**FPV racing quadcopter, 5 inch class**

**Who and why**
- Club racers fly by the view from a nose camera and record the flight on a second camera. They crash often and want a craft that they can mend.

**Goals**
- 1,000 craft a year.
- Any one rotor gives 11.2 N at 14.8 V. All four together lift at least three times the take-off weight.
- Payload: a recording camera with its mount, up to 85 g. It looks level when the craft flies 30° nose down.
- The pilot's camera tilts from 0 to 35° up, by hand, and stays where it is set.
- One damaged corner can be replaced without scrapping the rest.
- The pilot's switch, or loss of signal, stops all motors.

**Limits**
- Over the turning propellers: 350 × 350 mm. Height: 90 mm.
- Take-off mass with full payload: 600 g.
- Outdoors, dry, air up to 45 °C.

**Must fit**
- Battery: 14.8 V, 550 mAh, 95C, 48 × 30 × 19 mm, 60 g, with an XT60 plug.
- Propellers: 127 mm, plain 5 mm bore, hubs up to 7.5 mm high.
- Motor mount: the 16 × 19 mm M3 cross.
- Flight controller: M3 on a 30.5 mm square.
- Pilot's camera: 16 mm wide, an M2 thread in each side.
- Recording camera: 27 mm cube, 39 g, with its own cell.
- Control radio at 2.4 GHz, video at 5.8 GHz.

**Maker**
- A small metal and plastics shop. It has no carbon laminate, and all wiring is done by hand.

# The design

**What the battery allows**

The pack settles the power. 95C × 0.55 Ah is 52 A, or 13 A a motor when all four pull. The brief asks for 11.2 N from one rotor, and for three times the weight from all four. I treat these as separate cases.

For the second, 13 A × 14.8 V is 192 W a motor. A 127 mm disc (0.0127 m²) needs an ideal 64 W for 5 N, so 5 N takes an overall efficiency of only 33 %. I count on 20 N in all. The flight controller reads a shunt on the power board and holds the sum to 52 A.

**Where the rotors can stand**

The blades turn level with the gap between deck and top plate, so the body limits the spacing. A square of 160 × 160 mm would carry the front discs about 2 mm under the corners of the top plate, with about 3.5 mm over the blades. Stretched to 180 × 160 mm, the discs pass 2 mm outside those corners. The tips clear each other by 53 and 33 mm, and the swept outline is 307 × 287 mm. Filling the brief's 350 mm would only lengthen the arms.

**Four arms that can be replaced**

One sheet with the arms cut in would save screws, but one bent corner would scrap it. I use four loose arms at 45° between two 1 mm plates. One shape serves all corners, turned over for the other hand.

Carbon laminate would be lighter, but the shop has none. I choose 7075-T6 aluminium, laser-cut, with 4 mm arms. At the two root holes the section modulus is 14.6 × 4² / 6 = 39 mm³. Full thrust at 99 mm gives 11.2 × 99 / 39 = 28 MPa. Crashes set the size: at 480 MPa the arm takes a set under about 190 N at the motor. In 5052, at about 195 MPa, that falls to 77 N.

Two self-clinching barrels in the middle plate reach 3 mm into each arm and dowel it. M3 screws from below clamp it, and the craft stands on their eight heads. Each root's heel butts on its neighbour's.

**Balancing two loads on the roof**

A battery under the belly would need legs. On top, its 60 g sits 32 mm behind the centre, against the camera and cradle, about 50 g, 36 mm ahead. The moments nearly cancel. An 85 g payload moves the balance forward by about 2 mm.

Twelve 20 mm standoffs carry the top plate. The plug hangs 15 mm below that plate and leaves 5 mm over the deck. The recording camera sits in a moulded TPU cradle at 30°, behind a lip. The pilot's camera turns on two M2 screws in a bent aluminium bracket, and wave washers keep the friction.

**Direct drive at 2,600 rpm per volt**

The motor runs at 38,480 rpm unloaded, so no gearing is needed. Its constant is 60 / (2π × 2,600) = 0.0037 N m/A, so 0.09 N m takes 25 A; 40 A gives the 0.147 N m peak. At an estimated 27,000 rpm, 0.09 N m is 254 W at the shaft. The ideal power for 11.2 N is about 215 W, which leaves too little for blade drag: small propellers reach only about 60 % of the ideal. 215 / 0.6 = 358 W takes about 35 A at that speed, so I rate the motor at 35 A, or 0.129 N m. This is the rating that I trust least: speed and efficiency are both guesses, so the controllers are bought for 40 A; the bought stator is sold for 44 A.

The wound stator, arc magnets and bearings are bought. Base and bell are turned and milled from 7075; the flux ring is steel, because it carries the magnets' return flux. The air gap is 0.18 mm. Two 5 × 9 × 3 mm bearings sit either side of a shoulder in the base. Thrust passes from a clip and shim through the lower bearing to that shoulder.

**Holding propellers on a 5 mm bore**

An M5 nut would need a threaded shaft through the bore, and thread crests centre a hub poorly. My shaft is smooth there and hollow: an M3 spinner screws into it and clamps the hub through a washer. Eighteen serrations in the bell take the torque. The 10 mm shank engages by 8.2 mm with my 3.8 mm hub, and by 4.5 mm with a 7.5 mm hub. Threads are left-hand on the clockwise rotors, so that drag tightens them. A nylon pellet holds them under braking.

The propellers are moulded in PA6-GF30, one mould for each hand. Blunt edges, 0.6 mm at least, let the mould fill.

**Getting heat out of the speed controllers**

Four controllers in the central stack would heat each other in still air. On the arms they lie in the propeller wash. At 35 A, two 3.2 mΩ MOSFETs in series would lose 35² × 0.0064 = 7.8 W. The 40 A controllers have 1.6 mΩ ones, which lose half of that, 4 W. The thermal tape (0.2 mm, 31 × 12.6 mm, 1.5 W/m K) adds only about 1.4 K on the way into the arm. I expect copper at 80 to 90 °C in 45 °C air. How long controller, leads and stator bear 35 A has to be tested.

**Boards and wires**

The power board stands 3 mm over the deck. The flight controller sits above it on silicone grommets, which shield its gyro. Its three front sockets have three, six and four ways, so no lead fits the wrong one.

Three phase wires leave each motor through a roofed groove, clear of the bell. A supply pair and a signal wire run from each controller to the stack. The front pairs pass inside the middle standoffs.

**Building it and mending it**

Barrels, nose camera, power board, capacitor and standoffs go on the middle plate first. Arms and bottom plate follow, then motors, speed controllers, receiver and flight controller. All wires are soldered or plugged in while the deck is open. The top plate closes over the power plug, and propellers and battery come last.

To change an arm, all eight belly screws come out, because the bottom plate traps the roots. Its motor and controller must be moved or unsoldered.

**Check against the brief**

- Size: met, 307 × 287 mm swept of 350 × 350 mm, and 75 mm high of 90 mm.
- Mass: met by estimate, to be weighed. The pieces come to about 485 g, and the frame sheet alone is about 45 cm³ × 2.8 = 126 g of that. With the wires I expect 500 g, and 540 g with full payload, against 600 g.
- 11.2 N from one rotor: not expected at 25 A; to be tested at 35 A with the 40 A controllers.
- Three times the weight: to be tested. The estimate is 20 / 5.3 = 3.8 times at 540 g.
- Payload: met for the 27 mm cube, about 50 g of the 85 g with its cradle. A heavier camera needs its own cradle on the same two screws, still to be drawn.
- Recording angle: met, 30°.
- Pilot's camera: range met, 0 to 40° for the 35° asked; whether friction holds it is to be tested. A ball-end key must reach its screws between the front standoffs.
- Replaceable corner: met for the arm, with the soldering above; not shown for the plates that hold it.
- Stop by switch or lost signal: to be tested.
- Heat at 45 °C: to be tested.
- Battery, propeller, motor, board, camera and radio fits: met, by a 48 × 30 mm pad, straps that adjust to 19 mm and an XT60; a 4.98 mm pilot, and 4.5 mm of thread with a 7.5 mm hub; 16 × 19 mm slots; a 30.5 mm square; a 16 mm bracket with M2 screws; a 27 mm pocket; 2.4 and 5.8 GHz.
- Volume: not shown. It takes laser cutting, turning, six small moulds and hand soldering; the hours per craft are still to be added up for 1,000 a year.

Weak spots that stay open:
- At 52 A the pack lasts 0.55 / 52 h, or 38 s.
- Four rotors at full thrust would need about 140 A, which this pack cannot give. The buyer has to be asked whether this and the 38 s will do.
- The 1 mm plates round the arm roots are unproven in a crash. Their bending has to be worked out at the 190 N that bends an arm; if they give first, they must be thicker.
- The front propellers pass only 2 mm outside the top plate's corners in plan. The arms' sideways give must be calculated against that.

One that I already guard against: the motor path has no fuse, and a lead crushed in a crash could set the pack alight. A fuse behind the power plug would leave the pack's own leads unguarded, and drop the craft if it blew. Instead, every plus lead between the pack and the speed controllers, the pack's own included, wears a tough PVDF sleeve from end to end, so that it is covered where it crosses a plate's edge. The sleeve goes on before the lead is soldered. The pack comes with its XT60 fitted, so its plus lead is unsoldered there first, with the minus contact taped over, and the cells are shielded from the hot air that shrinks the sleeve. On a controller's lead it makes 1.5 + 2 × 0.25 = 2 mm, which still passes inside the middle standoffs. Some risk stays, so a crashed craft has to be unplugged first. Before release, a sleeved lead must survive crushing on a plate's edge, or get a harder guard.

design.py (build123d, millimetres) builds the pieces and their assembly, and ends with product, the parts list, where each made piece names the folder of its shop programs. Part 1 of 2:

FILE: design.py
"""FPV racing quadcopter, 5 inch class. The nose points to -x; the craft's left side is -y."""
import math
from functools import cache

from build123d import *


UP = (Align.CENTER, Align.CENTER, Align.MIN)
DOWN = (Align.CENTER, Align.CENTER, Align.MAX)
M3_CLEAR, M2_CLEAR, M3_CORE = 3.2, 2.2, 2.5
M3_CUT, M25_CUT = 3.5, 2.9  # wide clearance holes
WASHER_D, WASHER_T = 7, 0.5  # ISO 7089 M3
BARREL_D, BARREL_L, BARREL_CLEAR = 4.2, 4, 4.3  # self-clinching standoff M3 x 4, flush with the far face of its sheet

# ---- Frame: three plates of one outline, and four arms at 45 degrees between the lower two
PLATE_T, STANDOFF_L = 1.0, 20.0
ARM_T = 4.0
Z_BOTTOM = 3.0  # the craft stands on the heads of its eight arm screws
Z_ARM = Z_BOTTOM + PLATE_T
Z_MIDDLE = Z_ARM + ARM_T
Z_DECK = Z_MIDDLE + PLATE_T
Z_TOP = Z_DECK + STANDOFF_L
Z_ROOF = Z_TOP + PLATE_T
PLATE_HALF = 20.3
PLATE_EDGE = [(-61.7, 8.6), (-60, 10.4), (-57.5, 10.4), (-57.5, 23.5), (-38.7, 23.5), (-38.2, PLATE_HALF), (-1.7, PLATE_HALF),
              (-1.2, 26), (17.2, 26), (17.2, PLATE_HALF), (59.7, PLATE_HALF)]
CORNER_R = 1.1
STANDOFFS = [(x, side * y) for x, y in ((-52, 19), (-43, 19), (3, 21.8), (13, 21.8), (48, 15.7), (56, 15.7)) for side in (-1, 1)]
STANDOFF_AF = 4.5
STANDOFF_THREAD = 6.5
BELLY_WINDOWS = [(-51.5, 0, 8, 15.4), (42, 0, 18, 14)]  # x, y, length, width; a nut driver reaches the camera bracket through the first
MOTOR_X, MOTOR_Y = 90, 80
ARM_ROOT_X = MOTOR_X - MOTOR_Y
ARM_L = MOTOR_Y * math.sqrt(2)
ARM_W, ARM_GAP = 14, 0.1
# Between the plates the root widens: a shoulder outboard, and a heel that butts on its neighbour's along the centre line
ARM_SHOULDER, ARM_HEEL_X, ARM_WAIST = [(22, ARM_W / 2), (18, 9)], 31, 27
ARM_NOTCH_W, ARM_NOTCH_Y = 4.5, 8  # takes the head of the capacitor's tie
ARM_TIP = [(-13, ARM_W / 2), (-8.4, 10.2), (0.3, 12), (8.4, 10.1), (12.6, 7.4), (14.4, 4.6)]  # about the motor's axis
ARM_BOLT_AT, ARM_BOLT_PITCH = 14.3, 7
MOTOR_CROSS = (16, 19)  # the standard 16 x 19 motor mount, M3
CLIP_HOLE = 8
MOTOR_WASHER = (6, 3.1, 1)  # DIN 988; it bridges the slot, and keeps the screw's tip 0.5 off the coils
# name, x side, y side, hand (1 turns anticlockwise, seen from above), angle of one blade
ROTORS = [("front left", -1, -1, -1, 90), ("front right", -1, 1, 1, 30), ("rear left", 1, -1, 1, 30), ("rear right", 1, 1, -1, 90)]

# ---- Motor, 2306 size; heights from the top of the arm
BELL_D, BELL_BORE, BELL_NECK = 29, 27.6, 24.6
BELL_FOOT, BELL_SHOULDER, BELL_CEILING, BELL_RIM, BELL_TOP, BELL_HUB_D = 2.3, 9.8, 11.8, 12.9, 13.8, 9
BIG_WINDOW = dict(inner=6.2, inner_w=4.2, outer_w=7.8, radius=1.6, floor=10.8)
SMALL_WINDOW = dict(inner=9.3, inner_w=5.6, outer_w=7.0, radius=2.4, floor=11.4)
WINDOW_END, WINDOW_COUNT = 16.5, 4
SERRATIONS, SERRATION_DEPTH, SERRATION_FROM, SERRATION_TO = 18, 0.25, 2, 4.1  # they bite the propeller's hub
RING_OD, RING_ID, RING_H = 27.56, 25.4, 7.4  # steel flux ring; its wall carries half a magnet's flux at under 1.7 T
MAGNETS, MAGNET_T, MAGNET_H, MAGNET_W, BOND = 14, 1.0, 6.4, 4, 0.02
POCKET_AT, POCKET_L, POCKET_W, POCKET_DEPTH, POCKET_R = 11.7, 3.2, MAGNET_W + 0.1, 0.5, 1  # in the bell's shoulder; they keep the magnets on pitch
STATOR_D, STATOR_BORE, STATOR_H, STATOR_Z, TEETH = 23, 10.6, 6, 4.2, 12
YOKE_D, TOOTH_W, SHOE_T, SHOE_GAP = 13.2, 1.7, 0.8, 1.3
COIL_IN, COIL_OUT, COIL_W, COIL_OVER = 7.0, 10.3, 3.5, 0.7
FLANGE_H, BASE_PAD_D, BASE_PAD_H, BASE_STEP_D, BOSS_D, BOSS_TOP = 1.9, 23, 3.1, 12, 10.56, 9.2
WIRE_WAY_W, WIRE_WAY_H, WIRE_HOLE_AT = 5.5, 1.4, 9.25  # its roof keeps the phase wires off the bell
BEARING_ID, BEARING_OD, BEARING_W, BEARING_LAND, BASE_BORE = 5, 9, 3, 6.2, 8  # MR95 bearings
BALL_D, BALL_CIRCLE, SHIELD_BORE = 1.2, 7, 6.5
BEARING_SEAT = BEARING_OD - 0.01  # N7
SHIM_T = 0.3  # picked in steps of 0.05 to take up the end play
BEARING_Z = (SHIM_T, 5.9)
COLLAR_Z, COLLAR_STEP, COLLAR_D = BEARING_Z[1] + BEARING_W, 0.4, 7.5
SHAFT_D = 5
JOURNAL_D, SHAFT_PRESS, PILOT_D = SHAFT_D - 0.01, SHAFT_D + 0.02, SHAFT_D - 0.02  # slides in the bearings, grips the bell, centres the propeller
SHAFT_END, SHAFT_TOP, SHAFT_THREAD, SHAFT_DRILL = -1.6, 16.6, 9.6, 10.4  # it ends inside the hub, clear of the washer and of the end of the spinner's thread
CLIP_D, CLIP_OD, CLIP_T, CLIP_GROOVE = 3.2, 7, 0.6, 0.65  # DIN 6799
LEAD_IN = 0.3

# ---- Propeller, 127 mm by about 80 mm pitch; heights from the underside of the hub
HUB_D, HUB_H = 9.2, 3.8  # the hub's side is straight, to leave the mould
HUB_BORE = SHAFT_D  # the plain 5 mm bore of a 5 inch propeller, reamed
PROP_WASHER_D, PROP_WASHER_T = 9, 0.8  # ISO 7093 M3
BLADES, EDGE_LAND = 3, 0.6  # blunt edges, so that the mould fills
# radius, leading edge (ahead, height), trailing edge (ahead, height), thickness, swell of both faces toward the hub
BLADE_STUB = (2.8, 2.0, 2.1, -2.0, 1.3, 1.3, 0.4)
BLADE_FILLET = [(4.5, 3.1, 2.2, -3.1, 1.3, 1.3, 0.8), (5.7, 3.5, 2.5, -3.2, 1.2, 1.3, 0.42)]  # these sections curve round the hub
BLADE_ROWS = [(7, 4.1, 2.8, -3.5, 1.1, 1.3, 0.3), (12, 5.8, 3.5, -4.3, 0.7, 1.3, 0.1), (18, 6.8, 3.7, -4.6, 0.5, 1.3, 0),
              (25, 7.1, 3.8, -4.6, 0.5, 1.2, 0), (32, 7.0, 3.8, -4.1, 0.7, 1.2, 0), (40, 6.5, 3.8, -3.2, 1.1, 1.1, 0), (48, 5.8, 3.7, -2.6, 1.4, 1.1, 0),
              (54, 4.8, 3.6, -2.3, 1.7, 1.1, 0), (58, 3.6, 3.4, -2.1, 1.9, 1.1, 0), (61, 2.3, 3.2, -1.8, 2.2, 1.05, 0), (63.5, 0.4, 2.9, -1.3, 2.6, 1.0, 0)]
CAMBER = [(0.1, 0.7), (0.3, 1.0), (0.55, 0.9), (0.8, 0.6)]  # along the chord, share of the crown
# The cone is too slim for an M5 nut: its M3 shank screws into the shaft, and has 4.5 mm of thread left in a hub 7.5 high
SPINNER_AF, SPINNER_D, SPINNER_H, SPINNER_SHANK, SPINNER_THREAD = 5, 5.6, 5, 10, 9
SPINNER_BAND = 2  # high enough for a spanner
SPINNER_NOSE, SPINNER_FLANK_R, SPINNER_TIP_R = (0.9, 4.65), 7, 1.3
PELLET_D, PELLET_L, PELLET_FLOOR, PELLET_Z = 1.2, 1.5, 0, 1.8 - SPINNER_SHANK  # nylon, across the shank and flush with its crests; it locks the thread

# ---- Speed controllers; places along the arm, from its root
ESC_AT, ESC_L, ESC_W, ESC_T, ESC_CORNER = 62, 31.4, 13, 1.0, 0.5
TAPE_L, TAPE_W, TAPE_T = 18, 11, 0.5  # foam, under receiver and transmitter
THERMAL_L, THERMAL_W, THERMAL_T = 31, 12.6, 0.2  # filled silicone, 1.5 W/m K, adhesive on both faces: the arm is the ESC's heat sink
COVER_FROM, COVER_TO, COVER_WALL = -12, 12, 0.5
COVER_H = 2.0
HUMP_H, HUMP_TOP, HUMP_FOOT = 1.4, (6.5, 3.9, 0.4), (12.5, 11, 5.5)  # length, width, radius of the corner
DIP_H, DIP_L, DIP_RAMP = 0.25, 3.5, 2.5  # the corner beside the hump lies lower
BEAD_D, BEAD_H = 2.8, 2.0
ESC_PAD_X, ESC_PHASES, ESC_PLUS, ESC_MINUS, ESC_SIGNAL = 13.6, (-4.2, 0, 4.2), -4.2, 0, 3.4

# ---- Board stack on the standard 30.5 mm square, M3
STACK_X, STACK_PITCH, BOARD_W = 26.5, 30.5, 36
STACK_HOLES = [(sx * STACK_PITCH / 2, sy * STACK_PITCH / 2) for sx in (-1, 1) for sy in (-1, 1)]
PDB_T, FC_T = 1.6, 1.0
POST_AF, POST_H, POST_STUD, POST_THREAD = 5, 4, 5, 3.5  # it clamps the power board on the spacer
GROMMET_D, GROMMET_NECK, GROMMET_BORE, GROMMET_FLANGE = 5.5, 4, 3.1, 1  # the flight controller touches only these
Z_PDB = Z_MIDDLE + BARREL_L
Z_FC = Z_PDB + PDB_T + POST_H + GROMMET_FLANGE
PDB_TAB_L, PDB_TAB_FROM = 11.5, -2.5  # takes the battery leads and the capacitor
PDB_ESC_PADS, PDB_PAD_Y = (-0.8, 3.0, 6.8, 10.6), 15.4  # a pair for the front arm, a pair for the rear arm, on each side
PDB_BATTERY, BATTERY_HOLE = [(-22, 7.6), (-22, 14.3)], 3.6  # plus, minus
CAP_D, CAP_L, CAP_PITCH, CAP_AT = 10, 20, 5, (-13.5, 4)
PDB_CAP, CAP_HOLE = [(-27.8, CAP_AT[1] + side * CAP_PITCH / 2) for side in (-1, 1)], 0.9
TIE_X, TIE_W, TIE_T, TIE_SPAN, TIE_HEAD, TIE_SLOT = -14, 2.5, 0.9, 4.5, (3.6, 4, 3), (3, 1.8)  # round the capacitor and through the deck
FC_ESC_PADS, FC_PAD_Y = (-9, -2), 16  # signals of the front and the rear arm
FC_SOCKETS, SOCKET_X, SOCKET_Z = {"camera": -8.9, "video": -0.5, "radio": 8.4}, 17, 1.5  # JST SH of three, six and four ways, on the front edge
VTX_SIZE, VTX_AT = (31, 21, 5), (-6, -3)
RX_SIZE, RX_AT = (18, 11, 3), (-35, 7)

# ---- Flight camera and its bracket; the camera's sizes are from its pivot
CAM_TILT, CAM_PIVOT, CAM_W = 30, (-49.8, Z_DECK + 13.2), 16
PIVOT_DEPTH = 5.2  # of the camera's M2 threads; a ball-end key reaches the screws between the front standoffs
CAM_RANGE = (-15.5, 40.5)  # from the bracket's floor to the top plate; 0 to 40 is flown
CAM_FRONT, CAM_BACK, CAM_LOW, CAM_HIGH, CAM_AXIS, CAM_NOSE = -3.3, 2.7, -11, 2.5, -5, -7.3
CAM_BARREL_D, CAM_RING_D, CAM_RING_AT, CAM_LENS_D = 7.4, 8.4, -11.3, 6.8
BRACKET_T, BRACKET_FRONT, BRACKET_BACK, BRACKET_H, BRACKET_BEVEL = 1.0, -58.3, -47.3, 16, 6
WAVE_D, WAVE_T = 5, 0.5  # DIN 137 washers keep the tilt's friction
BRACKET_R = 1.0  # bend radius
BRACKET_STUDS, BRACKET_STUD_D = [(-51.5, -3.7), (-51.5, 3.7)], 2.5

# ---- Action camera and its cradle
ACTION_TILT, CRADLE_AT, CRADLE_W, ACTION_W = 30, (-35.8, Z_ROOF + 24), 30.2, 27
FRONT_WINDOW, SIDE_WINDOW, BACK_WINDOW, DRAFT = 25.4, 24, 18, 0.5
FRONT_LEG, REAR_LEG, FOOT_END, FOOT_T = (-53.4, -49.8), (-37.5, -33.9), -30.1, 1.2
TONGUE_END, TONGUE_W, CRADLE_SCREWS = -21.5, 9, [(-43.6, 0), (-25.5, 0)]
LEG_BLEND, TUNNEL_R = 1.2, 2
ACTION_RING_D, ACTION_RING_H, ACTION_RING_SUNK, ACTION_LENS_D, ACTION_BEZEL_D, ACTION_BEZEL_H = 19, 4.6, 2.6, 13, 14.8, 1.2

# ---- Battery, straps and antennas
BATTERY_FRONT, BATTERY_L, BATTERY_W, BATTERY_H, PAD_T = 7.6, 48, 30, 18.8, 2
MAT_T, MAT_W = 1, BATTERY_W + 1  # rubber grips the pack and keeps screw heads off the cells
BALANCE_SOCKET = (7, 14.6, 4.4)  # JST XH, five pins, in the pack's tail
PAD_NECK_AT, PAD_NECK_W = 36.5, 24  # the pad clears the rear screw heads
Z_BATTERY = Z_ROOF + PAD_T + MAT_T
BATTERY_EDGE_R = 0.6
STRAP_X, STRAP_W, STRAP_T, STRAP_R, STRAP_LAP, STRAP_TAIL = (23.4, 39.2), 10, 0.7, 2.2, 8, 2.6
# A panel-mount XT60E-M hangs in the top plate, clear of the straps; the battery's socket pulls straight up out of it
PLUG_AT, PLUG_L, PLUG_W, PLUG_KEY, PLUG_H, PLUG_WALL, PLUG_DEPTH = (-9, 13), 15.6, 8.2, 2.6, 12.5, 0.8, 7.5
PLUG_PITCH, PLUG_PIN, PLUG_CUP, PLUG_CUP_L, PLUG_EARS, PLUG_EAR_W, PLUG_EAR_T, SOCKET_H = 7.2, 3.5, 4, 3.5, 20.5, 6.5, 3, 16
# The holder hangs under the top plate and shuts each antenna's hexagon foot in a pocket, so that it cannot turn
HOLDER_X, HOLDER_L, HOLDER_W, HOLDER_H, HOLDER_FLOOR, HOLDER_PITCH, HOLDER_RELIEF = 52.4, 14.4, 26.2, 5, 1.8, 7, (11, 2.2, 4.7)
FOOT_AF, FOOT_L = 4, 10
ANTENNA_D, ANTENNA_Y, ANTENNA_Z, ANTENNA_RISE = 2.0, 9.5, Z_TOP - FOOT_AF / 2, 33
ANTENNA_BEND, ANTENNA_END, ANTENNA_CAP_D, ANTENNA_CAP_L = 66, (85, 15.4, Z_DECK + 24), 7.4, 7.8


def arm_place(sx, sy, z=0.0):
    """x along the arm from its root, y to its left."""
    return Location((sx * ARM_ROOT_X, 0, z), (0, 0, math.degrees(math.atan2(sy, sx))))


ARM_HOLES = {BARREL_CLEAR: [(ARM_BOLT_AT, v * ARM_BOLT_PITCH / 2) for v in (-1, 1)]}
ARM_SCREWS = [tuple((arm_place(sx, sy) * Pos(*hole)).position)[:2] for _, sx, sy, *_ in ROTORS for hole in ARM_HOLES[BARREL_CLEAR]]
MOTOR_HOLES = [(MOTOR_CROSS[k % 2] / 2 * math.cos(math.radians(45 + 90 * k)), MOTOR_CROSS[k % 2] / 2 * math.sin(math.radians(45 + 90 * k))) for k in range(4)]
STACK_SCREWS = [(STACK_X + x, y) for x, y in STACK_HOLES]
HOLDER_SCREWS = [(HOLDER_X, side * HOLDER_PITCH / 2) for side in (-1, 1)]  # abreast, so that both barrels clinch well in from the plate's tail edge
PLUG_SCREWS = [(PLUG_AT[0] + side * PLUG_EARS / 2, PLUG_AT[1]) for side in (-1, 1)]


def turned(profile):
    """The half section (radius, height) of a round piece."""
    with BuildSketch(Plane.XZ) as section:
        Polygon(*profile, align=None)
    return section.sketch


def ring(outer, inner, height):
    with BuildPart() as part:
        Cylinder(outer / 2, height, align=UP)
        Cylinder(inner / 2, height, align=UP, mode=Mode.SUBTRACT)
    return part.part


# ================================================================ frame
def plate_outline():
    with BuildSketch() as outline:
        Polygon(*[(x, -y) for x, y in PLATE_EDGE], *PLATE_EDGE[::-1], align=None)
        fillet(outline.vertices(), CORNER_R)
    return outline.sketch


TOP_HOLES = {M3_CLEAR: STANDOFFS, M3_CUT: CRADLE_SCREWS, BARREL_D: HOLDER_SCREWS, M25_CUT: PLUG_SCREWS}
MIDDLE_HOLES = {M3_CLEAR: STANDOFFS, BARREL_D: STACK_SCREWS + ARM_SCREWS, M25_CUT: BRACKET_STUDS}
BOTTOM_HOLES = {M3_CLEAR: ARM_SCREWS}


def plate(holes, openings):
    with BuildPart() as part:
        extrude(plate_outline(), PLATE_T)
        extrude(openings, PLATE_T, mode=Mode.SUBTRACT)
        for d, spots in holes.items():
            with Locations(*spots):
                Hole(d / 2)
    return part.part


def make_top_plate():
    with BuildSketch() as window:
        with Locations(PLUG_AT):
            add(plug_outline(0.2))
        fillet(window.vertices(), 0.4)
    return plate(TOP_HOLES, window.sketch)


def make_middle_plate():
    with BuildSketch() as slots:
        with Locations(*[(TIE_X, CAP_AT[1] + side * (TIE_SPAN + TIE_SLOT[1] - 0.2) / 2) for side in (-1, 1)]):
            RectangleRounded(*TIE_SLOT, 0.4)
    return plate(MIDDLE_HOLES, slots.sketch)


def make_bottom_plate():
    with BuildSketch() as windows:
        for x, y, length, width in BELLY_WINDOWS:
            with Locations((x, y)):
                RectangleRounded(length, width, 3)
    return plate(BOTTOM_HOLES, windows.sketch)


def make_arm():
    """One arm serves all four corners, turned over for the other hand. The barrels of its two nuts dowel it."""
    gap, notch = ARM_GAP / 2, [-TIE_X + side * ARM_NOTCH_W / 2 for side in (-1, 1)]
    mitre = [(gap, gap + ARM_SHOULDER[-1][1] * math.sqrt(2) - ARM_ROOT_X), (gap, gap),
             (notch[0], gap), (notch[0], ARM_NOTCH_Y), (notch[1], ARM_NOTCH_Y), (notch[1], gap), (ARM_HEEL_X, gap)]  # in the craft's own axes
    root = [tuple((arm_place(1, 1).inverse() * Pos(x, y)).position)[:2] for x, y in mitre]
    with BuildPart() as part:
        with BuildSketch() as outline:
            Polygon(*root, (ARM_WAIST, -ARM_W / 2), *[(ARM_L + u, -v) for u, v in ARM_TIP], *[(ARM_L + u, v) for u, v in ARM_TIP[::-1]], *ARM_SHOULDER, align=None)
            fillet(outline.vertices(), CORNER_R)
            with Locations((ARM_L, 0)):
                Circle(CLIP_HOLE / 2, mode=Mode.SUBTRACT)
                with PolarLocations(sum(MOTOR_CROSS) / 4, 4, start_angle=45):
                    SlotCenterToCenter((MOTOR_CROSS[1] - MOTOR_CROSS[0]) / 2, M3_CUT, mode=Mode.SUBTRACT)
        extrude(amount=ARM_T)
        with Locations(*ARM_HOLES[BARREL_CLEAR]):
            Hole(BARREL_CLEAR / 2)
    return part.part


def make_standoff():
    with BuildPart() as part:
        with BuildSketch():
            RegularPolygon(STANDOFF_AF / 2, 6, major_radius=False)
        extrude(amount=STANDOFF_L)
        Hole(M3_CORE / 2)
        with Locations((0, 0, 0), (0, 0, STANDOFF_L - STANDOFF_THREAD)):
            Cylinder(1.5, STANDOFF_THREAD, align=UP, mode=Mode.SUBTRACT)
    return part.part


# ================================================================ motor
BASE_OUTSIDE = [(BOSS_D / 2 - LEAD_IN, BOSS_TOP), (BOSS_D / 2, BOSS_TOP - LEAD_IN), (BOSS_D / 2, STATOR_Z), (BASE_STEP_D / 2, STATOR_Z), (BASE_STEP_D / 2, BASE_PAD_H),
                (BASE_PAD_D / 2, BASE_PAD_H), (BASE_PAD_D / 2, FLANGE_H), (BELL_D / 2, FLANGE_H), (BELL_D / 2, 0)]
BASE_UPPER_SEAT = [(BEARING_OD / 2 + 0.2, BOSS_TOP), (BEARING_SEAT / 2, BOSS_TOP - LEAD_IN), (BEARING_SEAT / 2, BEARING_Z[1]), (BASE_BORE / 2, BEARING_Z[1])]
BASE_LOWER_SEAT = [(BEARING_OD / 2 + LEAD_IN, 0), (BEARING_SEAT / 2, LEAD_IN), (BEARING_SEAT / 2, BEARING_Z[0] + BEARING_W), (BASE_BORE / 2, BEARING_Z[0] + BEARING_W)]


def make_motor_base():
    """The phase wires drop through the hole under the coils, and leave toward -x between the flange and the arm."""
    with BuildPart() as part:
        revolve(turned(BASE_OUTSIDE + BASE_LOWER_SEAT + BASE_UPPER_SEAT[::-1]), Axis.Z)
        with Locations((-WIRE_HOLE_AT, 0)):
            Cylinder(WIRE_WAY_W / 2, BASE_PAD_H, align=UP, mode=Mode.SUBTRACT)
            Box(BELL_D / 2, WIRE_WAY_W, WIRE_WAY_H, align=(Align.MAX, Align.CENTER, Align.MIN), mode=Mode.SUBTRACT)
        with Locations(*MOTOR_HOLES):
            Hole(1.5)
    return part.part


def window(inner, inner_w, outer_w, radius, floor):
    """A cooling window of the bell, along +x, open to the rim."""
    with BuildSketch() as shape:
        Polygon((inner, -inner_w / 2), (WINDOW_END, -outer_w / 2), (WINDOW_END, outer_w / 2), (inner, inner_w / 2), align=None)
        fillet(shape.vertices().group_by(Axis.X)[0], radius)
    return shape.sketch


BELL_SKIRT = [(BELL_BORE / 2 + 0.2, BELL_FOOT), (BELL_BORE / 2, BELL_FOOT + LEAD_IN), (BELL_BORE / 2, BELL_SHOULDER)]
BELL_ROOM = [(BELL_NECK / 2, BELL_SHOULDER), (BELL_NECK / 2, BELL_CEILING), (BELL_HUB_D / 2, BELL_CEILING), (BELL_HUB_D / 2, BELL_SHOULDER)]
BELL_CROWN = [(BELL_HUB_D / 2, BELL_TOP), (BELL_D / 2, BELL_RIM)]


def serration():
    """A vee groove along +x, with the round end that its cutter leaves."""
    size = 2 * SERRATION_DEPTH
    with BuildPart() as part:
        with BuildSketch(Plane.YZ.offset(SERRATION_FROM)):
            Polygon((0, 0), (size, size), (-size, size), align=None)
        extrude(amount=SERRATION_TO - SERRATION_FROM)
        with Locations((SERRATION_TO, 0)):
            Cone(0, size, size, align=UP)
    return part.part


def make_bell():
    bore = [(SHAFT_D / 2 + LEAD_IN, BELL_SHOULDER), (SHAFT_D / 2, BELL_SHOULDER + LEAD_IN), (SHAFT_D / 2, BELL_TOP)]
    groove = serration()
    with BuildPart() as part:
        revolve(turned([*BELL_SKIRT, *BELL_ROOM, *bore, *BELL_CROWN, (BELL_D / 2, BELL_FOOT)]), Axis.Z)
        with BuildSketch(Plane.XY.offset(BELL_SHOULDER)):
            with PolarLocations(POCKET_AT, MAGNETS):
                RectangleRounded(POCKET_L, POCKET_W, POCKET_R)
        extrude(amount=POCKET_DEPTH, mode=Mode.SUBTRACT)
        with Locations((0, 0, BELL_TOP - SERRATION_DEPTH)), PolarLocations(0, SERRATIONS):
            add(groove, mode=Mode.SUBTRACT)
        for sizes, start in ((BIG_WINDOW, 0), (SMALL_WINDOW, 180 / WINDOW_COUNT)):
            shape = window(**sizes)
            with BuildSketch(Plane.XY.offset(sizes["floor"])):
                with PolarLocations(0, WINDOW_COUNT, start_angle=start):
                    add(shape)
            extrude(amount=BELL_TOP, mode=Mode.SUBTRACT)
    return part.part


def make_flux_ring():
    return ring(RING_OD, RING_ID, RING_H)


def make_magnet():
    outer = RING_ID / 2 - BOND
    with BuildPart() as part:
        with BuildSketch():
            Circle(outer)
            Circle(outer - MAGNET_T, mode=Mode.SUBTRACT)
            Rectangle(RING_ID, MAGNET_W, align=(Align.MIN, Align.CENTER), mode=Mode.INTERSECT)
        extrude(amount=MAGNET_H)
    return part.part


def make_stator_core():
    with BuildPart() as part:
        with BuildSketch():
            Circle(STATOR_D / 2)
            Circle(STATOR_D / 2 - SHOE_T, mode=Mode.SUBTRACT)
            with PolarLocations(STATOR_D / 2, TEETH, start_angle=180 / TEETH):
                Rectangle(3 * SHOE_T, SHOE_GAP, mode=Mode.SUBTRACT)
            with PolarLocations(STATOR_D / 4, TEETH):
                Rectangle(STATOR_D / 2 - SHOE_T, TOOTH_W)
            Circle(YOKE_D / 2)
            Circle(STATOR_BORE / 2, mode=Mode.SUBTRACT)
        extrude(amount=STATOR_H)
    return part.part


def make_stator_winding():
    """Twelve coils, and the ring of wire that links them under the core."""
    with BuildPart() as coil:
        with BuildSketch(Plane.YZ.offset(COIL_IN)):
            with Locations((0, STATOR_H / 2)):
                RectangleRounded(COIL_W, STATOR_H + 2 * COIL_OVER, 1.3)
                Rectangle(TOOTH_W, STATOR_H, mode=Mode.SUBTRACT)
        extrude(amount=COIL_OUT - COIL_IN)
    with BuildPart() as part:
        with PolarLocations(0, TEETH):
            add(coil.part)
        revolve(turned([(COIL_IN - 0.5, -0.6), (COIL_IN + 0.6, -0.6), (COIL_IN + 0.6, -0.1), (COIL_IN - 0.5, -0.1)]), Axis.Z)
    return part.part


SHAFT_JOURNAL = [(JOURNAL_D / 2 - LEAD_IN, SHAFT_END), (JOURNAL_D / 2, SHAFT_END + LEAD_IN), (JOURNAL_D / 2, COLLAR_Z)]
SHAFT_COLLAR = [(BEARING_LAND / 2, COLLAR_Z), (BEARING_LAND / 2, COLLAR_Z + COLLAR_STEP), (COLLAR_D / 2, COLLAR_Z + COLLAR_STEP), (COLLAR_D / 2, BELL_SHOULDER)]
SHAFT_UPPER = [(PILOT_D / 2 - LEAD_IN, SHAFT_TOP), (PILOT_D / 2, SHAFT_TOP - LEAD_IN), (PILOT_D / 2, BELL_TOP), (SHAFT_PRESS / 2, BELL_TOP - LEAD_IN), (SHAFT_PRESS / 2, BELL_SHOULDER)]


def make_shaft():
    """Hardened and ground. Its round end centres a 5 mm bore, and leaves the propeller free to wind the spinner tight."""
    point = SHAFT_TOP - SHAFT_DRILL
    hole = [(1.5, SHAFT_TOP), (1.5, SHAFT_TOP - SHAFT_THREAD), (M3_CORE / 2, SHAFT_TOP - SHAFT_THREAD), (M3_CORE / 2, point), (0, point - M3_CORE / 2 * math.tan(math.radians(20)))]
    with BuildPart() as part:
        revolve(turned([(0, SHAFT_END), *SHAFT_JOURNAL, *SHAFT_COLLAR, *SHAFT_UPPER[::-1], *hole]), Axis.Z)
        revolve(turned([(CLIP_D / 2, -CLIP_GROOVE), (SHAFT_D, -CLIP_GROOVE), (SHAFT_D, 0), (CLIP_D / 2, 0)]), Axis.Z, mode=Mode.SUBTRACT)
    return part.part


def make_shaft_left_hand():
    """For the rotors that turn clockwise, whose drag would undo a right-hand thread."""
    return make_shaft()


def make_bearing_outer_ring():
    """With its shields."""
    blank = ring(BEARING_OD, SHIELD_BORE, BEARING_W)
    with BuildPart() as part:
        add(blank)
        with Locations((0, 0, BEARING_W / 2)):
            Torus(BALL_CIRCLE / 2, BALL_D / 2 + 0.02, mode=Mode.SUBTRACT)
    return part.part


def make_bearing_inner_ring():
    blank = ring(BEARING_LAND, BEARING_ID, BEARING_W)
    with BuildPart() as part:
        add(blank)
        with Locations((0, 0, BEARING_W / 2)):
            Torus(BALL_CIRCLE / 2, BALL_D / 2)
    return part.part


def make_clip():
    with BuildPart() as part:
        with BuildSketch():
            Circle(CLIP_OD / 2)
            Circle(CLIP_D / 2, mode=Mode.SUBTRACT)
            with Locations((CLIP_OD / 2, 0)):
                Rectangle(CLIP_OD, 0.85 * CLIP_D, mode=Mode.SUBTRACT)
        extrude(amount=CLIP_T)
    return part.part


# ================================================================ propeller
def blade_section(row, hand):
    """A flat-bottomed aerofoil across the blade, with a land at each edge where the mould parts."""
    r, nose, nose_z, tail, tail_z, thick, swell = row
    land = EDGE_LAND / 2 + swell

    def at(s, lift):
        y = nose + (tail - nose) * s
        return Vector(math.sqrt(r * r - y * y) if row in BLADE_FILLET else r, hand * y, nose_z + (tail_z - nose_z) * s + lift)

    skin = lambda base, crown: Edge.make_spline([at(s, base + share * crown) for s, share in [(0, 0), *CAMBER, (1, 0)]], parameters=[0, 0.12, 0.32, 0.56, 0.8, 1])
    return Wire([skin(land, thick - EDGE_LAND), Edge.make_line(at(1, land), at(1, -land)), skin(-land, 0), Edge.make_line(at(0, -land), at(0, land))])


@cache
def propeller(hand):
    sections = [blade_section(row, hand) for row in (BLADE_STUB, *BLADE_FILLET, *BLADE_ROWS)]
    stub, root, span = [Shell.make_loft(run) for run in (sections[:2], sections[1:4], sections[3:])]
    blade = Solid(Shell([Face(sections[0]), *stub.faces(), *root.faces(), *span.faces(), Face(sections[-1])]))
    with BuildPart() as part:
        Cone(HUB_D / 2 + 0.05, HUB_D / 2, HUB_H, align=UP, rotation=(0, 0, 180 / BLADES))
        with PolarLocations(0, BLADES):
            add(blade)
        Hole(HUB_BORE / 2)
    return part.part


def make_propeller_ccw():
    return propeller(1)


def make_propeller_cw():
    return propeller(-1)


PELLET_SEAT = Location((PELLET_FLOOR, 0, PELLET_Z), (0, 90, 0))


def make_spinner():
    """Turned from hexagon bar: what is left of the flats takes a 5 mm spanner."""
    with BuildPart() as part:
        with BuildSketch(Plane.XZ):
            with BuildLine():
                Polyline((0, SPINNER_H), (0, -SPINNER_SHANK), (1.1, -SPINNER_SHANK), (1.5, 0.4 - SPINNER_SHANK), (1.5, 0), (SPINNER_D / 2, 0), (SPINNER_D / 2, SPINNER_BAND))
                RadiusArc((SPINNER_D / 2, SPINNER_BAND), SPINNER_NOSE, -SPINNER_FLANK_R)
                RadiusArc(SPINNER_NOSE, (0, SPINNER_H), -SPINNER_TIP_R)
            make_face()
        revolve(axis=Axis.Z)
        with BuildSketch():
            RegularPolygon(SPINNER_AF / 2, 6, major_radius=False)
        extrude(amount=SPINNER_SHANK + 1, both=True, mode=Mode.INTERSECT)
        with Locations(PELLET_SEAT):
            Cylinder(PELLET_D / 2, SPINNER_D, align=UP, mode=Mode.SUBTRACT)
    return part.part


def make_spinner_left_hand():
    return make_spinner()


def make_lock_pellet():
    with BuildPart() as part:
        Cylinder(PELLET_D / 2 + 0.02, PELLET_L, align=UP)
        fillet(part.edges().filter_by(GeomType.CIRCLE), LEAD_IN)
    return part.part


# ================================================================ boards
def make_esc_board():
    with BuildPart() as part:
        with BuildSketch():
            RectangleRounded(ESC_L, ESC_W, ESC_CORNER)
        extrude(amount=ESC_T)
    return part.part


def cover_body(side, wall=0.0):
    """The ESC cover's outside, or with wall its room, which is open toward the leads. side: where the raised corner lies."""
    start, half, top = COVER_FROM - wall, ESC_W / 2 - wall, COVER_H - wall
    level = lambda end, y, z: Wire.make_polygon([(start, -y, z), (end, -y, z), (end, y, z), (start, y, z)])

    def corner(size, inset, z):
        length, width, radius = size
        with BuildSketch(Plane.XY.offset(z)) as shape:
            with Locations((COVER_FROM, side * ESC_W / 2)):
                RectangleRounded(2 * (length - inset), 2 * (width - inset), radius)
        return shape.sketch

    foot, crest = corner(HUMP_FOOT, wall / 4, top - DIP_H), corner(HUMP_TOP, wall / 4, top + HUMP_H)
    with BuildPart() as part:
        with BuildSketch(Plane.XZ):
            Polygon((start - 1, 0), (COVER_TO, 0), (COVER_TO, top), (COVER_FROM + DIP_L + DIP_RAMP, top), (COVER_FROM + DIP_L, top - DIP_H), (start - 1, top - DIP_H), align=None)
        extrude(amount=ESC_W, both=True)
        loft([foot, crest], ruled=True)
        add(Solid.make_loft([level(COVER_TO - wall, half, 0), level(COVER_TO - wall - 1, half - 0.3, top + HUMP_H)], ruled=True), mode=Mode.INTERSECT)
    return part.part


def esc_cover(side):
    with BuildPart() as part:
        add(cover_body(side))
        add(cover_body(side, COVER_WALL), mode=Mode.SUBTRACT)
    return part.part


def make_esc_cover_left():
    return esc_cover(1)


def make_esc_cover_right():
    return esc_cover(-1)


def make_solder_bead():
    with BuildPart() as part:
        with Locations((0, 0, BEAD_H - BEAD_D / 2)):
            Sphere(BEAD_D / 2)
        split(bisect_by=Plane.XY)
    return part.part


def tape(length, width, thickness):
    with BuildPart() as part:
        with BuildSketch():
            RectangleRounded(length, width, 1)
        extrude(amount=thickness)
    return part.part


def make_foam_tape():
    return tape(TAPE_L, TAPE_W, TAPE_T)


def make_thermal_tape():
    return tape(THERMAL_L, THERMAL_W, THERMAL_T)


def make_power_board():
    half, tab = BOARD_W / 2, -BOARD_W / 2 - PDB_TAB_L
    with BuildPart() as part:
        with BuildSketch() as outline:
            Polygon((-half, -half), (half, -half), (half, half), (tab, half), (tab, PDB_TAB_FROM), (-half, PDB_TAB_FROM), align=None)
            fillet(outline.vertices(), (BOARD_W - STACK_PITCH) / 2)
        extrude(amount=PDB_T)
        for spots, d in ((STACK_HOLES, M3_CLEAR), (PDB_BATTERY, BATTERY_HOLE), (PDB_CAP, CAP_HOLE)):
            with Locations(*spots):
                Hole(d / 2)
    return part.part


def make_flight_controller():
    with BuildPart() as part:
        with BuildSketch():
            RectangleRounded(BOARD_W, BOARD_W, (BOARD_W - STACK_PITCH) / 2)
        extrude(amount=FC_T)
        with Locations(*STACK_HOLES):
            Hole(GROMMET_NECK / 2)
    return part.part


def make_stack_post():
    with BuildPart() as part:
        with BuildSketch():
            RegularPolygon(POST_AF / 2, 6, major_radius=False)
        extrude(amount=POST_H)
        Cylinder(1.5, POST_STUD, align=DOWN)
        with Locations((0, 0, POST_H)):
            Hole(1.5, POST_THREAD)
    return part.part


def make_stack_grommet():
    """Its neck stands on z = 0."""
    rim, neck, bore = GROMMET_D / 2, GROMMET_NECK / 2, GROMMET_BORE / 2
    with BuildPart() as part:
        revolve(turned([(bore, -GROMMET_FLANGE), (rim, -GROMMET_FLANGE), (rim, 0), (neck, 0), (neck, FC_T), (rim, FC_T), (rim, FC_T + GROMMET_FLANGE), (bore, FC_T + GROMMET_FLANGE)]), Axis.Z)
    return part.part


def make_capacitor():
    with BuildPart() as part:
        Cylinder(CAP_D / 2, CAP_L, rotation=(0, 90, 0))
        fillet(part.edges().filter_by(GeomType.CIRCLE), 0.6)
    return part.part


def drawn_tight(centre, radius, foot):
    """Where a band that rises from foot meets a circle on its left."""
    reach = Vector(foot) - Vector(centre)
    return Vector(centre) + reach.normalized().rotate(Axis.Z, math.degrees(math.acos(radius / reach.length))) * radius


def make_capacitor_tie():
    """As drawn tight; its head lies under the deck."""
    foot = (TIE_SPAN / 2, -PLATE_T)
    touch = drawn_tight((0, CAP_D / 2), CAP_D / 2, foot)
    with BuildSketch() as inside:
        with BuildLine():
            Polyline((0, -PLATE_T), foot, touch)
            RadiusArc(touch, (0, CAP_D), -CAP_D / 2)
            mirror(about=Plane.YZ)
        make_face()
    with BuildPart() as part:
        with BuildSketch(Plane.YZ):
            offset(inside.sketch, TIE_T)
            add(inside.sketch, mode=Mode.SUBTRACT)
        extrude(amount=TIE_W / 2, both=True)
        with Locations((0, 0, -PLATE_T)):
            Box(*TIE_HEAD, align=DOWN)
    return part.part


def module(size):
    with BuildPart() as part:
        Box(*size, align=UP)
        fillet(part.edges().filter_by(Axis.Z), 1)
    return part.part


# ================================================================ cameras
def make_camera_bracket():
    half = CAM_W / 2 + BRACKET_T
    with BuildPart() as part:
        with BuildSketch(Plane.YZ.offset(BRACKET_FRONT)):
            RectangleRounded(2 * half, 3 * BRACKET_H, BRACKET_R + BRACKET_T, align=(Align.CENTER, Align.MIN))
            with Locations((0, BRACKET_T)):
                RectangleRounded(CAM_W, 2 * BRACKET_H, BRACKET_R, align=(Align.CENTER, Align.MIN), mode=Mode.SUBTRACT)
        extrude(amount=BRACKET_BACK - BRACKET_FRONT)
        with BuildSketch(Plane.XZ):
            Polygon((BRACKET_FRONT, 0), (BRACKET_BACK, 0), (BRACKET_BACK, BRACKET_H), (BRACKET_FRONT + BRACKET_BEVEL, BRACKET_H), (BRACKET_FRONT, BRACKET_H - BRACKET_BEVEL), align=None)
            with Locations((CAM_PIVOT[0], CAM_PIVOT[1] - Z_DECK)):
                Circle(M2_CLEAR / 2, mode=Mode.SUBTRACT)
        extrude(amount=half, both=True, mode=Mode.INTERSECT)
        with Locations(*BRACKET_STUDS):
            Hole(BRACKET_STUD_D / 2)
    return part.part


def make_flight_camera():
    """Looks along -x; the origin lies on its two M2 pivot threads."""
    with BuildPart() as part:
        with BuildSketch(Plane.YZ.offset(CAM_FRONT)) as face:
            with Locations((0, (CAM_LOW + CAM_HIGH) / 2)):
                RectangleRounded(CAM_W, CAM_HIGH - CAM_LOW, 1)
        with BuildSketch(Plane.YZ.offset(CAM_NOSE)):
            with Locations((0, CAM_AXIS)):
                RectangleRounded(CAM_RING_D, CAM_RING_D, CAM_RING_D / 2 - 0.5)
        loft(ruled=True)
        extrude(face.sketch, CAM_BACK - CAM_FRONT)
        with Locations(*[Plane.XZ.offset(side * CAM_W / 2) for side in (-1, 1)]):
            Cylinder(1, 2 * PIVOT_DEPTH, mode=Mode.SUBTRACT)
    return part.part


def lens_barrel(barrel_d, ring_d, lens_d, length, sunk):
    with BuildPart() as part:
        revolve(turned([(0, 0), (barrel_d / 2, 0), (barrel_d / 2, length - 1.2), (ring_d / 2, length - 1), (ring_d / 2, length), (ring_d / 2 - 0.7, length),
                        (ring_d / 2 - 0.7, length - sunk), (lens_d / 2, length - sunk), (lens_d / 2, length - sunk - 0.5), (0, length - sunk - 0.5)]), Axis.Z)
    return part.part


def lens(d, rise):
    with BuildPart() as part:
        with BuildSketch(Plane.XZ):
            with BuildLine():
                Polyline((0, 0.5 + rise), (0, 0), (d / 2, 0), (d / 2, 0.5))
                TangentArc((0, 0.5 + rise), (d / 2, 0.5), tangent=(1, 0))
            make_face()
        revolve(axis=Axis.Z)
    return part.part


CRADLE_CUBE = Location((CRADLE_AT[0], 0, CRADLE_AT[1] - Z_ROOF), (0, ACTION_TILT, 0))  # the camera looks along this frame's -x
CRADLE_HOLE_D = 3.4
CRADLE_HOLES = [Location((x, y, FOOT_T / 2), (0, ACTION_TILT, 0)) for x, y in CRADLE_SCREWS]  # they lean with the cube, as their pins draw


def cube_point(x, z):
    p = (CRADLE_CUBE * Pos(x, 0, z)).position
    return p.X, p.Z


def cradle_core(beyond=0.0):
    """The camera's pocket with the front and back windows; the lip round the front window keeps the camera in."""
    inner, outer = ACTION_W / 2, CRADLE_W / 2
    with BuildPart() as part:
        with BuildSketch(Plane.YZ.offset(inner)):
            Rectangle(ACTION_W - 0.3, ACTION_W - 0.3)
        extrude(amount=-ACTION_W, taper=-DRAFT)
        with BuildSketch(Plane.YZ):
            Rectangle(FRONT_WINDOW, FRONT_WINDOW)
        extrude(amount=-outer - 1 - beyond)
        with BuildSketch(Plane.YZ):
            RectangleRounded(BACK_WINDOW, BACK_WINDOW, 3)
        extrude(amount=outer + 1)
    return part.part.moved(CRADLE_CUBE)


@cache
def cradle_body():
    """Cube, legs and foot, drafted to both sides."""
    h = CRADLE_W / 2 + 0.1
    chin, heel = cube_point(-h, -h), cube_point(h, -h)
    under = lambda x: (x, chin[1] - (x - chin[0]) * math.tan(math.radians(ACTION_TILT)))
    with BuildSketch(Plane.XZ) as side:
        Polygon((FRONT_LEG[0], -1), (FOOT_END, -1), (FOOT_END, FOOT_T), (REAR_LEG[1], FOOT_T), under(REAR_LEG[1]), heel, cube_point(h, h), cube_point(-h, h), chin, under(FRONT_LEG[0]), align=None)
        fillet([side.vertices().sort_by_distance(under(x))[0] for x in (FRONT_LEG[0], REAR_LEG[1])], LEG_BLEND)
    with BuildSketch(Plane.XZ) as tunnel:
        Polygon((FRONT_LEG[1], FOOT_T), (REAR_LEG[0], FOOT_T), under(REAR_LEG[0]), under(FRONT_LEG[1]), align=None)
        fillet(tunnel.vertices().sort_by(Axis.Y)[-2:], TUNNEL_R)
    with BuildPart() as part:
        extrude(side.sketch, CRADLE_W / 2, both=True, taper=DRAFT)
        extrude(tunnel.sketch, CRADLE_W / 2, both=True, taper=-DRAFT, mode=Mode.SUBTRACT)
        with Locations(((FOOT_END - 1 + TONGUE_END) / 2, 0, 0)):
            Box(TONGUE_END - FOOT_END + 1, TONGUE_W, FOOT_T, align=UP)
        split(bisect_by=Plane.XY)
    return part.part


def make_cradle():
    with BuildPart() as part:
        add(cradle_body())
        add(cradle_core(), mode=Mode.SUBTRACT)
        with Locations(CRADLE_CUBE):
            Box(SIDE_WINDOW, CRADLE_W + 2, SIDE_WINDOW, mode=Mode.SUBTRACT)
        with Locations(*CRADLE_HOLES):
            Cylinder(CRADLE_HOLE_D / 2, 3 * FOOT_T, mode=Mode.SUBTRACT)
    return part.part


def make_action_camera():
    """The case, behind its 1 mm front plate."""
    with BuildPart() as part:
        with Locations((0.5, 0, 0)):
            Box(ACTION_W - 1, ACTION_W, ACTION_W)
        fillet(part.edges().filter_by(Axis.X), 1)
    return part.part


def make_action_camera_front():
    with BuildPart() as part:
        with BuildSketch(Plane.YZ.offset(-ACTION_W / 2)):
            RectangleRounded(ACTION_W, ACTION_W, 1)
        extrude(amount=1)
    return part.part


def make_action_camera_hood():
    hood, bezel = lens_barrel(ACTION_RING_D - 0.01, ACTION_RING_D, ACTION_LENS_D, ACTION_RING_H, ACTION_RING_SUNK), ring(ACTION_BEZEL_D, ACTION_LENS_D, ACTION_BEZEL_H)
    with BuildPart() as part:
        add(hood)
        with Locations((0, 0, ACTION_RING_H - ACTION_RING_SUNK)):
            add(bezel)
    return part.part


# ================================================================ battery and antennas
def make_battery():
    with BuildPart() as part:
        Box(BATTERY_L, BATTERY_W, BATTERY_H, align=(Align.MIN, Align.CENTER, Align.MIN))
        fillet(part.edges().filter_by(Axis.Z).group_by(Axis.X)[-1], 2.5)
        fillet(part.edges().group_by(Axis.Z)[-1], BATTERY_EDGE_R)
        with Locations((BATTERY_L, 0, BATTERY_H - 1.5)):
            Box(*BALANCE_SOCKET, align=(Align.MAX, Align.CENTER, Align.MAX), mode=Mode.SUBTRACT)
    return part.part


PAD_EDGE = [(0, BATTERY_W / 2), (PAD_NECK_AT, BATTERY_W / 2), (PAD_NECK_AT, PAD_NECK_W / 2), (BATTERY_L, PAD_NECK_W / 2)]
PAD_OUTLINE, PAD_R = [(x, -y) for x, y in PAD_EDGE] + PAD_EDGE[::-1], 0.6


def make_battery_pad():
    with BuildPart() as part:
        with BuildSketch() as outline:
            Polygon(*PAD_OUTLINE, align=None)
            fillet(outline.vertices(), PAD_R)
        extrude(amount=PAD_T)
    return part.part


def make_battery_mat():
    with BuildPart() as part:
        with BuildSketch():
            RectangleRounded(BATTERY_L, MAT_W, PAD_R)
        extrude(amount=MAT_T)
    return part.part


def plug_outline(grow=0.0):
    """The XT60's section; the chamfered end, toward -x, is the minus pole and keys the pair."""
    with BuildSketch() as outline:
        Rectangle(PLUG_L + 2 * grow, PLUG_W + 2 * grow)
        chamfer(outline.vertices().group_by(Axis.X)[0], PLUG_KEY + grow * (2 - math.sqrt(2)))
    return outline.sketch

def make_power_plug():
    """Its mouth lies on z = 0, flush with the top plate."""
    with BuildPart() as part:
        extrude(plug_outline(), -PLUG_H)
        with BuildSketch(Plane.XY.offset(-PLATE_T)):
            SlotCenterToCenter(PLUG_EARS, PLUG_EAR_W)
            with GridLocations(PLUG_EARS, 0, 2, 1):
                Circle(1.25, mode=Mode.SUBTRACT)
        extrude(amount=-PLUG_EAR_T)
        extrude(plug_outline(-PLUG_WALL), -PLUG_DEPTH, mode=Mode.SUBTRACT)
        with Locations((0, 0, -PLUG_DEPTH)), GridLocations(PLUG_PITCH, 0, 2, 1):
            Cylinder(PLUG_PIN / 2, PLUG_DEPTH - 1, align=UP)
        with Locations((0, 0, -PLUG_H)), GridLocations(PLUG_PITCH, 0, 2, 1):
            Cylinder(PLUG_CUP / 2, PLUG_CUP_L, align=DOWN)
    return part.part


def make_battery_socket():
    """Its grip stands on z = 0; the leads leave by the side of its cap."""
    with BuildPart() as part:
        extrude(plug_outline(), SOCKET_H)
        extrude(plug_outline(-PLUG_WALL - 0.05), 0.2 - PLUG_DEPTH)
        with GridLocations(PLUG_PITCH, 0, 2, 1):
            Cylinder(PLUG_PIN / 2, PLUG_DEPTH, align=DOWN, mode=Mode.SUBTRACT)
    return part.part


def make_strap():
    """As drawn tight round top plate and battery; its end laps over on the far side and stands up."""
    top, foot = Z_BATTERY + BATTERY_H, Vector(PLATE_HALF, Z_ROOF)
    shoulder = (BATTERY_W / 2 - BATTERY_EDGE_R, top - STRAP_R)
    touch = drawn_tight(shoulder, STRAP_R, foot)
    up, out = (touch - foot).normalized(), (touch - Vector(shoulder)).normalized()
    with BuildSketch() as inside:
        with BuildLine():
            Polyline((0, Z_TOP), (PLATE_HALF, Z_TOP), foot, touch)
            RadiusArc(touch, (shoulder[0], top), -STRAP_R)
            Line((shoulder[0], top), (0, top))
            mirror(about=Plane.YZ)
        make_face()
    with BuildPart() as part:
        with BuildSketch(Plane.YZ):
            offset(inside.sketch, STRAP_T)
            add(inside.sketch, mode=Mode.SUBTRACT)
            Polygon(*[touch + up * a + out * b * STRAP_T for a, b in ((-STRAP_LAP, 0.8), (-STRAP_LAP, 1.8), (STRAP_TAIL, 1.8), (STRAP_TAIL, 0.8))], align=None)
        extrude(amount=STRAP_W / 2, both=True)
    return part.part


def make_antenna_holder():
    """Its open face, on top, lies against the top plate."""
    axis, flat = HOLDER_H - FOOT_AF / 2, FOOT_AF / math.sqrt(3)
    level = lambda y, length, width, z: Wire.make_rect(length, width, Plane((0, y, z)))
    with BuildPart() as part:
        with BuildSketch():
            RectangleRounded(HOLDER_L, HOLDER_W, 1.5)
        extrude(amount=HOLDER_H, taper=1)
        with BuildSketch(Plane.XY.offset(HOLDER_H)):
            with GridLocations(2 * HOLDER_RELIEF[2], 0, 2, 1):
                SlotOverall(*HOLDER_RELIEF[:2], rotation=90)
        extrude(amount=HOLDER_FLOOR - HOLDER_H, taper=1, mode=Mode.SUBTRACT)
        for y in (-ANTENNA_Y, ANTENNA_Y):
            pocket = [level(y, FOOT_L + 0.1, flat + 0.05, HOLDER_H - FOOT_AF), level(y, FOOT_L + 0.2, 2 * flat + 0.05, axis), level(y, FOOT_L + 0.3, 2 * flat + 0.15, HOLDER_H)]
            notch = [level(y, 2 * HOLDER_L, ANTENNA_D + 0.05, axis - ANTENNA_D / 2 - 0.05), level(y, 2 * HOLDER_L, ANTENNA_D + 0.2, HOLDER_H)]
            add([Solid.make_loft(room, ruled=True) for room in (pocket, notch)], mode=Mode.SUBTRACT)
        with Locations((0, 0, HOLDER_FLOOR)), GridLocations(0, HOLDER_PITCH, 1, 2):
            Cone(BARREL_CLEAR / 2, BARREL_CLEAR / 2 + 0.05, HOLDER_H - HOLDER_FLOOR, align=UP, mode=Mode.SUBTRACT)
            Hole(M3_CLEAR / 2)
    return part.part


ANTENNA_WAY = (math.cos(math.radians(ANTENNA_RISE)), 0, math.sin(math.radians(ANTENNA_RISE)))


def antenna(side):
    """Semi-rigid coaxial cable on a hexagon foot, bent outward and up."""
    start, bend = (HOLDER_X, side * ANTENNA_Y, ANTENNA_Z), (ANTENNA_BEND, side * ANTENNA_Y, ANTENNA_Z)
    with BuildPart() as part:
        with BuildLine() as path:
            Line(start, bend)
            Spline(bend, (ANTENNA_END[0], side * ANTENNA_END[1], ANTENNA_END[2]), tangents=((1, 0, 0), ANTENNA_WAY), tangent_scalars=(0.6, 0.4))
        with BuildSketch(Plane(start, z_dir=(1, 0, 0))):
            Circle(ANTENNA_D / 2)
        sweep(path=path.line)
        with BuildSketch(Plane(start, x_dir=(0, 1, 0), z_dir=(1, 0, 0))):
            RegularPolygon(FOOT_AF / 2, 6, major_radius=False)
        extrude(amount=FOOT_L / 2, both=True)
    return part.part


def make_antenna_cap():
    with BuildPart() as part:
        with BuildSketch():
            RegularPolygon(ANTENNA_CAP_D / 2, 6)
        extrude(amount=ANTENNA_CAP_L)
        fillet(part.edges(), 0.6)
    return part.part


# ================================================================ standard fasteners
def screw(d, length, head_d, head_h, socket, domed=True):
    with BuildPart() as part:
        Cylinder(d / 2, length, align=DOWN)
        if domed:
            with BuildSketch(Plane.XZ):
                with BuildLine():
                    Polyline((0.2 * head_d, head_h), (0, head_h), (0, 0), (head_d / 2, 0), (head_d / 2, 0.15 * head_h))
                    RadiusArc((head_d / 2, 0.15 * head_h), (0.2 * head_d, head_h), -0.55 * head_d)
                make_face()
            revolve(axis=Axis.Z)
        else:
            Cylinder(head_d / 2, head_h, align=UP)
        with BuildSketch(Plane.XY.offset(head_h)):
            RegularPolygon(socket / 2, 6, major_radius=False)
        extrude(amount=-0.6 * head_h, mode=Mode.SUBTRACT)
    return part.part


def nut(d, across, height, collar=0.0):
    with BuildPart() as part:
        with BuildSketch():
            RegularPolygon(across / 2, 6, major_radius=False)
        extrude(amount=height)
        if collar:
            with Locations((0, 0, height)):
                Cone(across / 2 - 0.15, across / 2 - 0.55, collar, align=UP)
        Hole(d / 2)
    return part.part


def stud(d, length):
    with BuildPart() as part:
        Cylinder(d / 2, length, align=UP)
        chamfer(part.edges().sort_by(Axis.Z)[-1], 0.12 * d)
    return part.part


# ================================================================ wiring
def wire(d, finish, points, start, end, last="frame"):
    """A cable through points, which leaves along start and arrives along end."""
    spots = [Vector(p) for p in points]
    ways = [Vector(start), *[(b - a).normalized() + (c - b).normalized() for a, b, c in zip(spots, spots[1:], spots[2:])], Vector(end)]
    bodies = ["frame"] * (len(spots) - 1) + [last]
    return {"d": d, "finish": finish, "through": [[b, [round(v, 2) for v in p], [round(v, 3) for v in w.normalized()]] for b, p, w in zip(bodies, spots, ways)]}


def flat_lead(colours, points, start, end, last="frame"):
    """Cores side by side, at the pitch of a JST SH plug."""
    return [wire(CORE_D, colour, [Vector(p) + Vector(0, (k - (len(colours) - 1) / 2) * CORE_PITCH, 0) for p in points], start, end, last) for k, colour in enumerate(colours)]


RED, BLACK, WHITE, YELLOW, COPPER = "#e8604c rubber", "#16191d rubber", "white rubber", "yellow rubber", "#c8644a rubber"
SLEEVE_T = 0.25  # PVDF heat-shrink, end to end on every plus lead between the pack and the ESCs; MAIN_D has room for it too
PHASE_D, LEAD_D, SIGNAL_D, MAIN_D, LEG_D, COAX_D, CORE_D, CORE_PITCH = 1.3, 1.5 + 2 * SLEEVE_T, 0.9, 3.2, 1.0, 1.2, 0.8, 1.0  # thin-walled ETFE wire; minus leads are drawn as wide as plus leads


def over_deck(*points):
    return [(x, y, Z_DECK + height) for x, y, height in points]


def arm_wires(sx, sy):
    """Three phases from the ESC to the stator, two leads from the power board, one signal from the flight controller."""
    place = arm_place(sx, sy, Z_MIDDLE)
    on_arm = lambda u, v, z: (place * Pos(u, v, z)).position
    out, pad_z = Vector(sx, sy, 0), THERMAL_T + ESC_T
    low = WIRE_WAY_H / 2
    wires = [wire(PHASE_D, COPPER, [on_arm(ESC_AT + ESC_PAD_X, v, pad_z + PHASE_D / 2), on_arm(ESC_AT + ESC_PAD_X + 10, v, low + 0.1), on_arm(ARM_L - 17, v / 2.9, low), on_arm(ARM_L - 14, v / 2.9, low),
                                    on_arm(ARM_L - 11.6, v / 2.9, low), on_arm(ARM_L - 7.9, v / 2.9, STATOR_Z - COIL_OVER)], out, out * 0.2 + Vector(0, 0, 1)) for v in ESC_PHASES]
    start = lambda v, d: on_arm(ESC_AT - ESC_PAD_X, v, pad_z + d / 2)
    side = lambda *points: over_deck(*[(x, sy * y, h) for x, y, h in points])
    pads = [(STACK_X + x, sy * PDB_PAD_Y, Z_PDB + PDB_T + LEAD_D / 2) for x in PDB_ESC_PADS]
    inward, deck = (0, -sy, 0), LEAD_D / 2 + 0.1
    first, second = [(RED, ESC_PLUS), (BLACK, ESC_MINUS)][::-sy]
    if sx < 0:
        channel = [(-8, 17.7, 1.3), (3, 18.2, deck), (11, 18.45, deck), (15, 18.5, deck)]  # the plus lead's, between the stack and the middle standoffs
        if sy < 0:
            routes = [side((-33.7, 21.2, 2.8), (-22, 18, 3.3), *channel, (21, 20.5, 1.8), (25, 21.5, 4.8)) + pads[:1],
                      side((-33, 24.8, deck), (-23, 16.6, deck), (-13, 14.2, deck), (1, 14, deck), (11, 12, deck), (20, 15, deck), (25.5, 20, deck + 0.3), (28.5, 22.5, 3), (29.4, 21, 5.4)) + pads[1:2]]
        else:  # the battery leads' joints stand out under the power board: the minus lead runs midway between them
            lane = (STACK_X + PDB_BATTERY[0][0], sum(y for _, y in PDB_BATTERY) / 2, deck)
            routes = [side((-34, 21.5, deck), (-23, 14.5, deck), (-8, 11.5, deck), lane, (11, 11.5, deck), (17.5, 14.5, deck), (20, 20.5, deck), (21, 23, 1.8), (23, 24, 3.4), (25, 22.8, 5), (25.7, 20, 5.6)) + pads[:1],
                      side((-33, 24.8, deck), (-22, 19, deck), *channel, (17.5, 21, deck), (19.5, 25, deck), (23.5, 27, 2.2), (27.5, 25.5, 4), (29.5, 21, 5.6)) + pads[1:2]]
        crossing = [(-32, 26.4, 0.6), (-23, 18.6, 0.6), (-15, 16.1, 0.7)] if sy < 0 else [(-36, 19.5, 1), (-26, 15.2, 2.8), (-17, 14.8, 2.7)]
        signal = side(*crossing, (-7, 16.1, 2.1), (1, 17.2, 2.5), (7, 18.5, 2.7), (14, 18.7, 3.6), (17.3, 19.8, 6.5), (17.5, 19.6, 10.2))
    else:
        routes = [side((35, 28.5, 1.4), (33.2, 22.8, 4.3)) + pads[2:3], side((38.6, 26.5, 1.8), (37, 21.8, 4.6)) + pads[3:]]
        signal = side((40, 30.5, 4), *([(34, 24.5, 7), (31, 20.5, 11)] if sy < 0 else [(31, 28.5, 5), (26.2, 22.3, 9.6)]))  # on the right it keeps clear of the USB plug
    wires += [wire(LEAD_D, colour, [start(v, LEAD_D), *route], -out, inward) for (colour, v), route in zip((first, second), routes)]
    pad = (STACK_X + FC_ESC_PADS[sx > 0], sy * FC_PAD_Y, Z_FC + FC_T + SIGNAL_D / 2)
    return wires + [wire(SIGNAL_D, WHITE if sx > 0 else BLACK, [start(ESC_SIGNAL, SIGNAL_D), *signal, pad], -out, (-0.8 * (sx > 0 > sy), -sy, 0))]
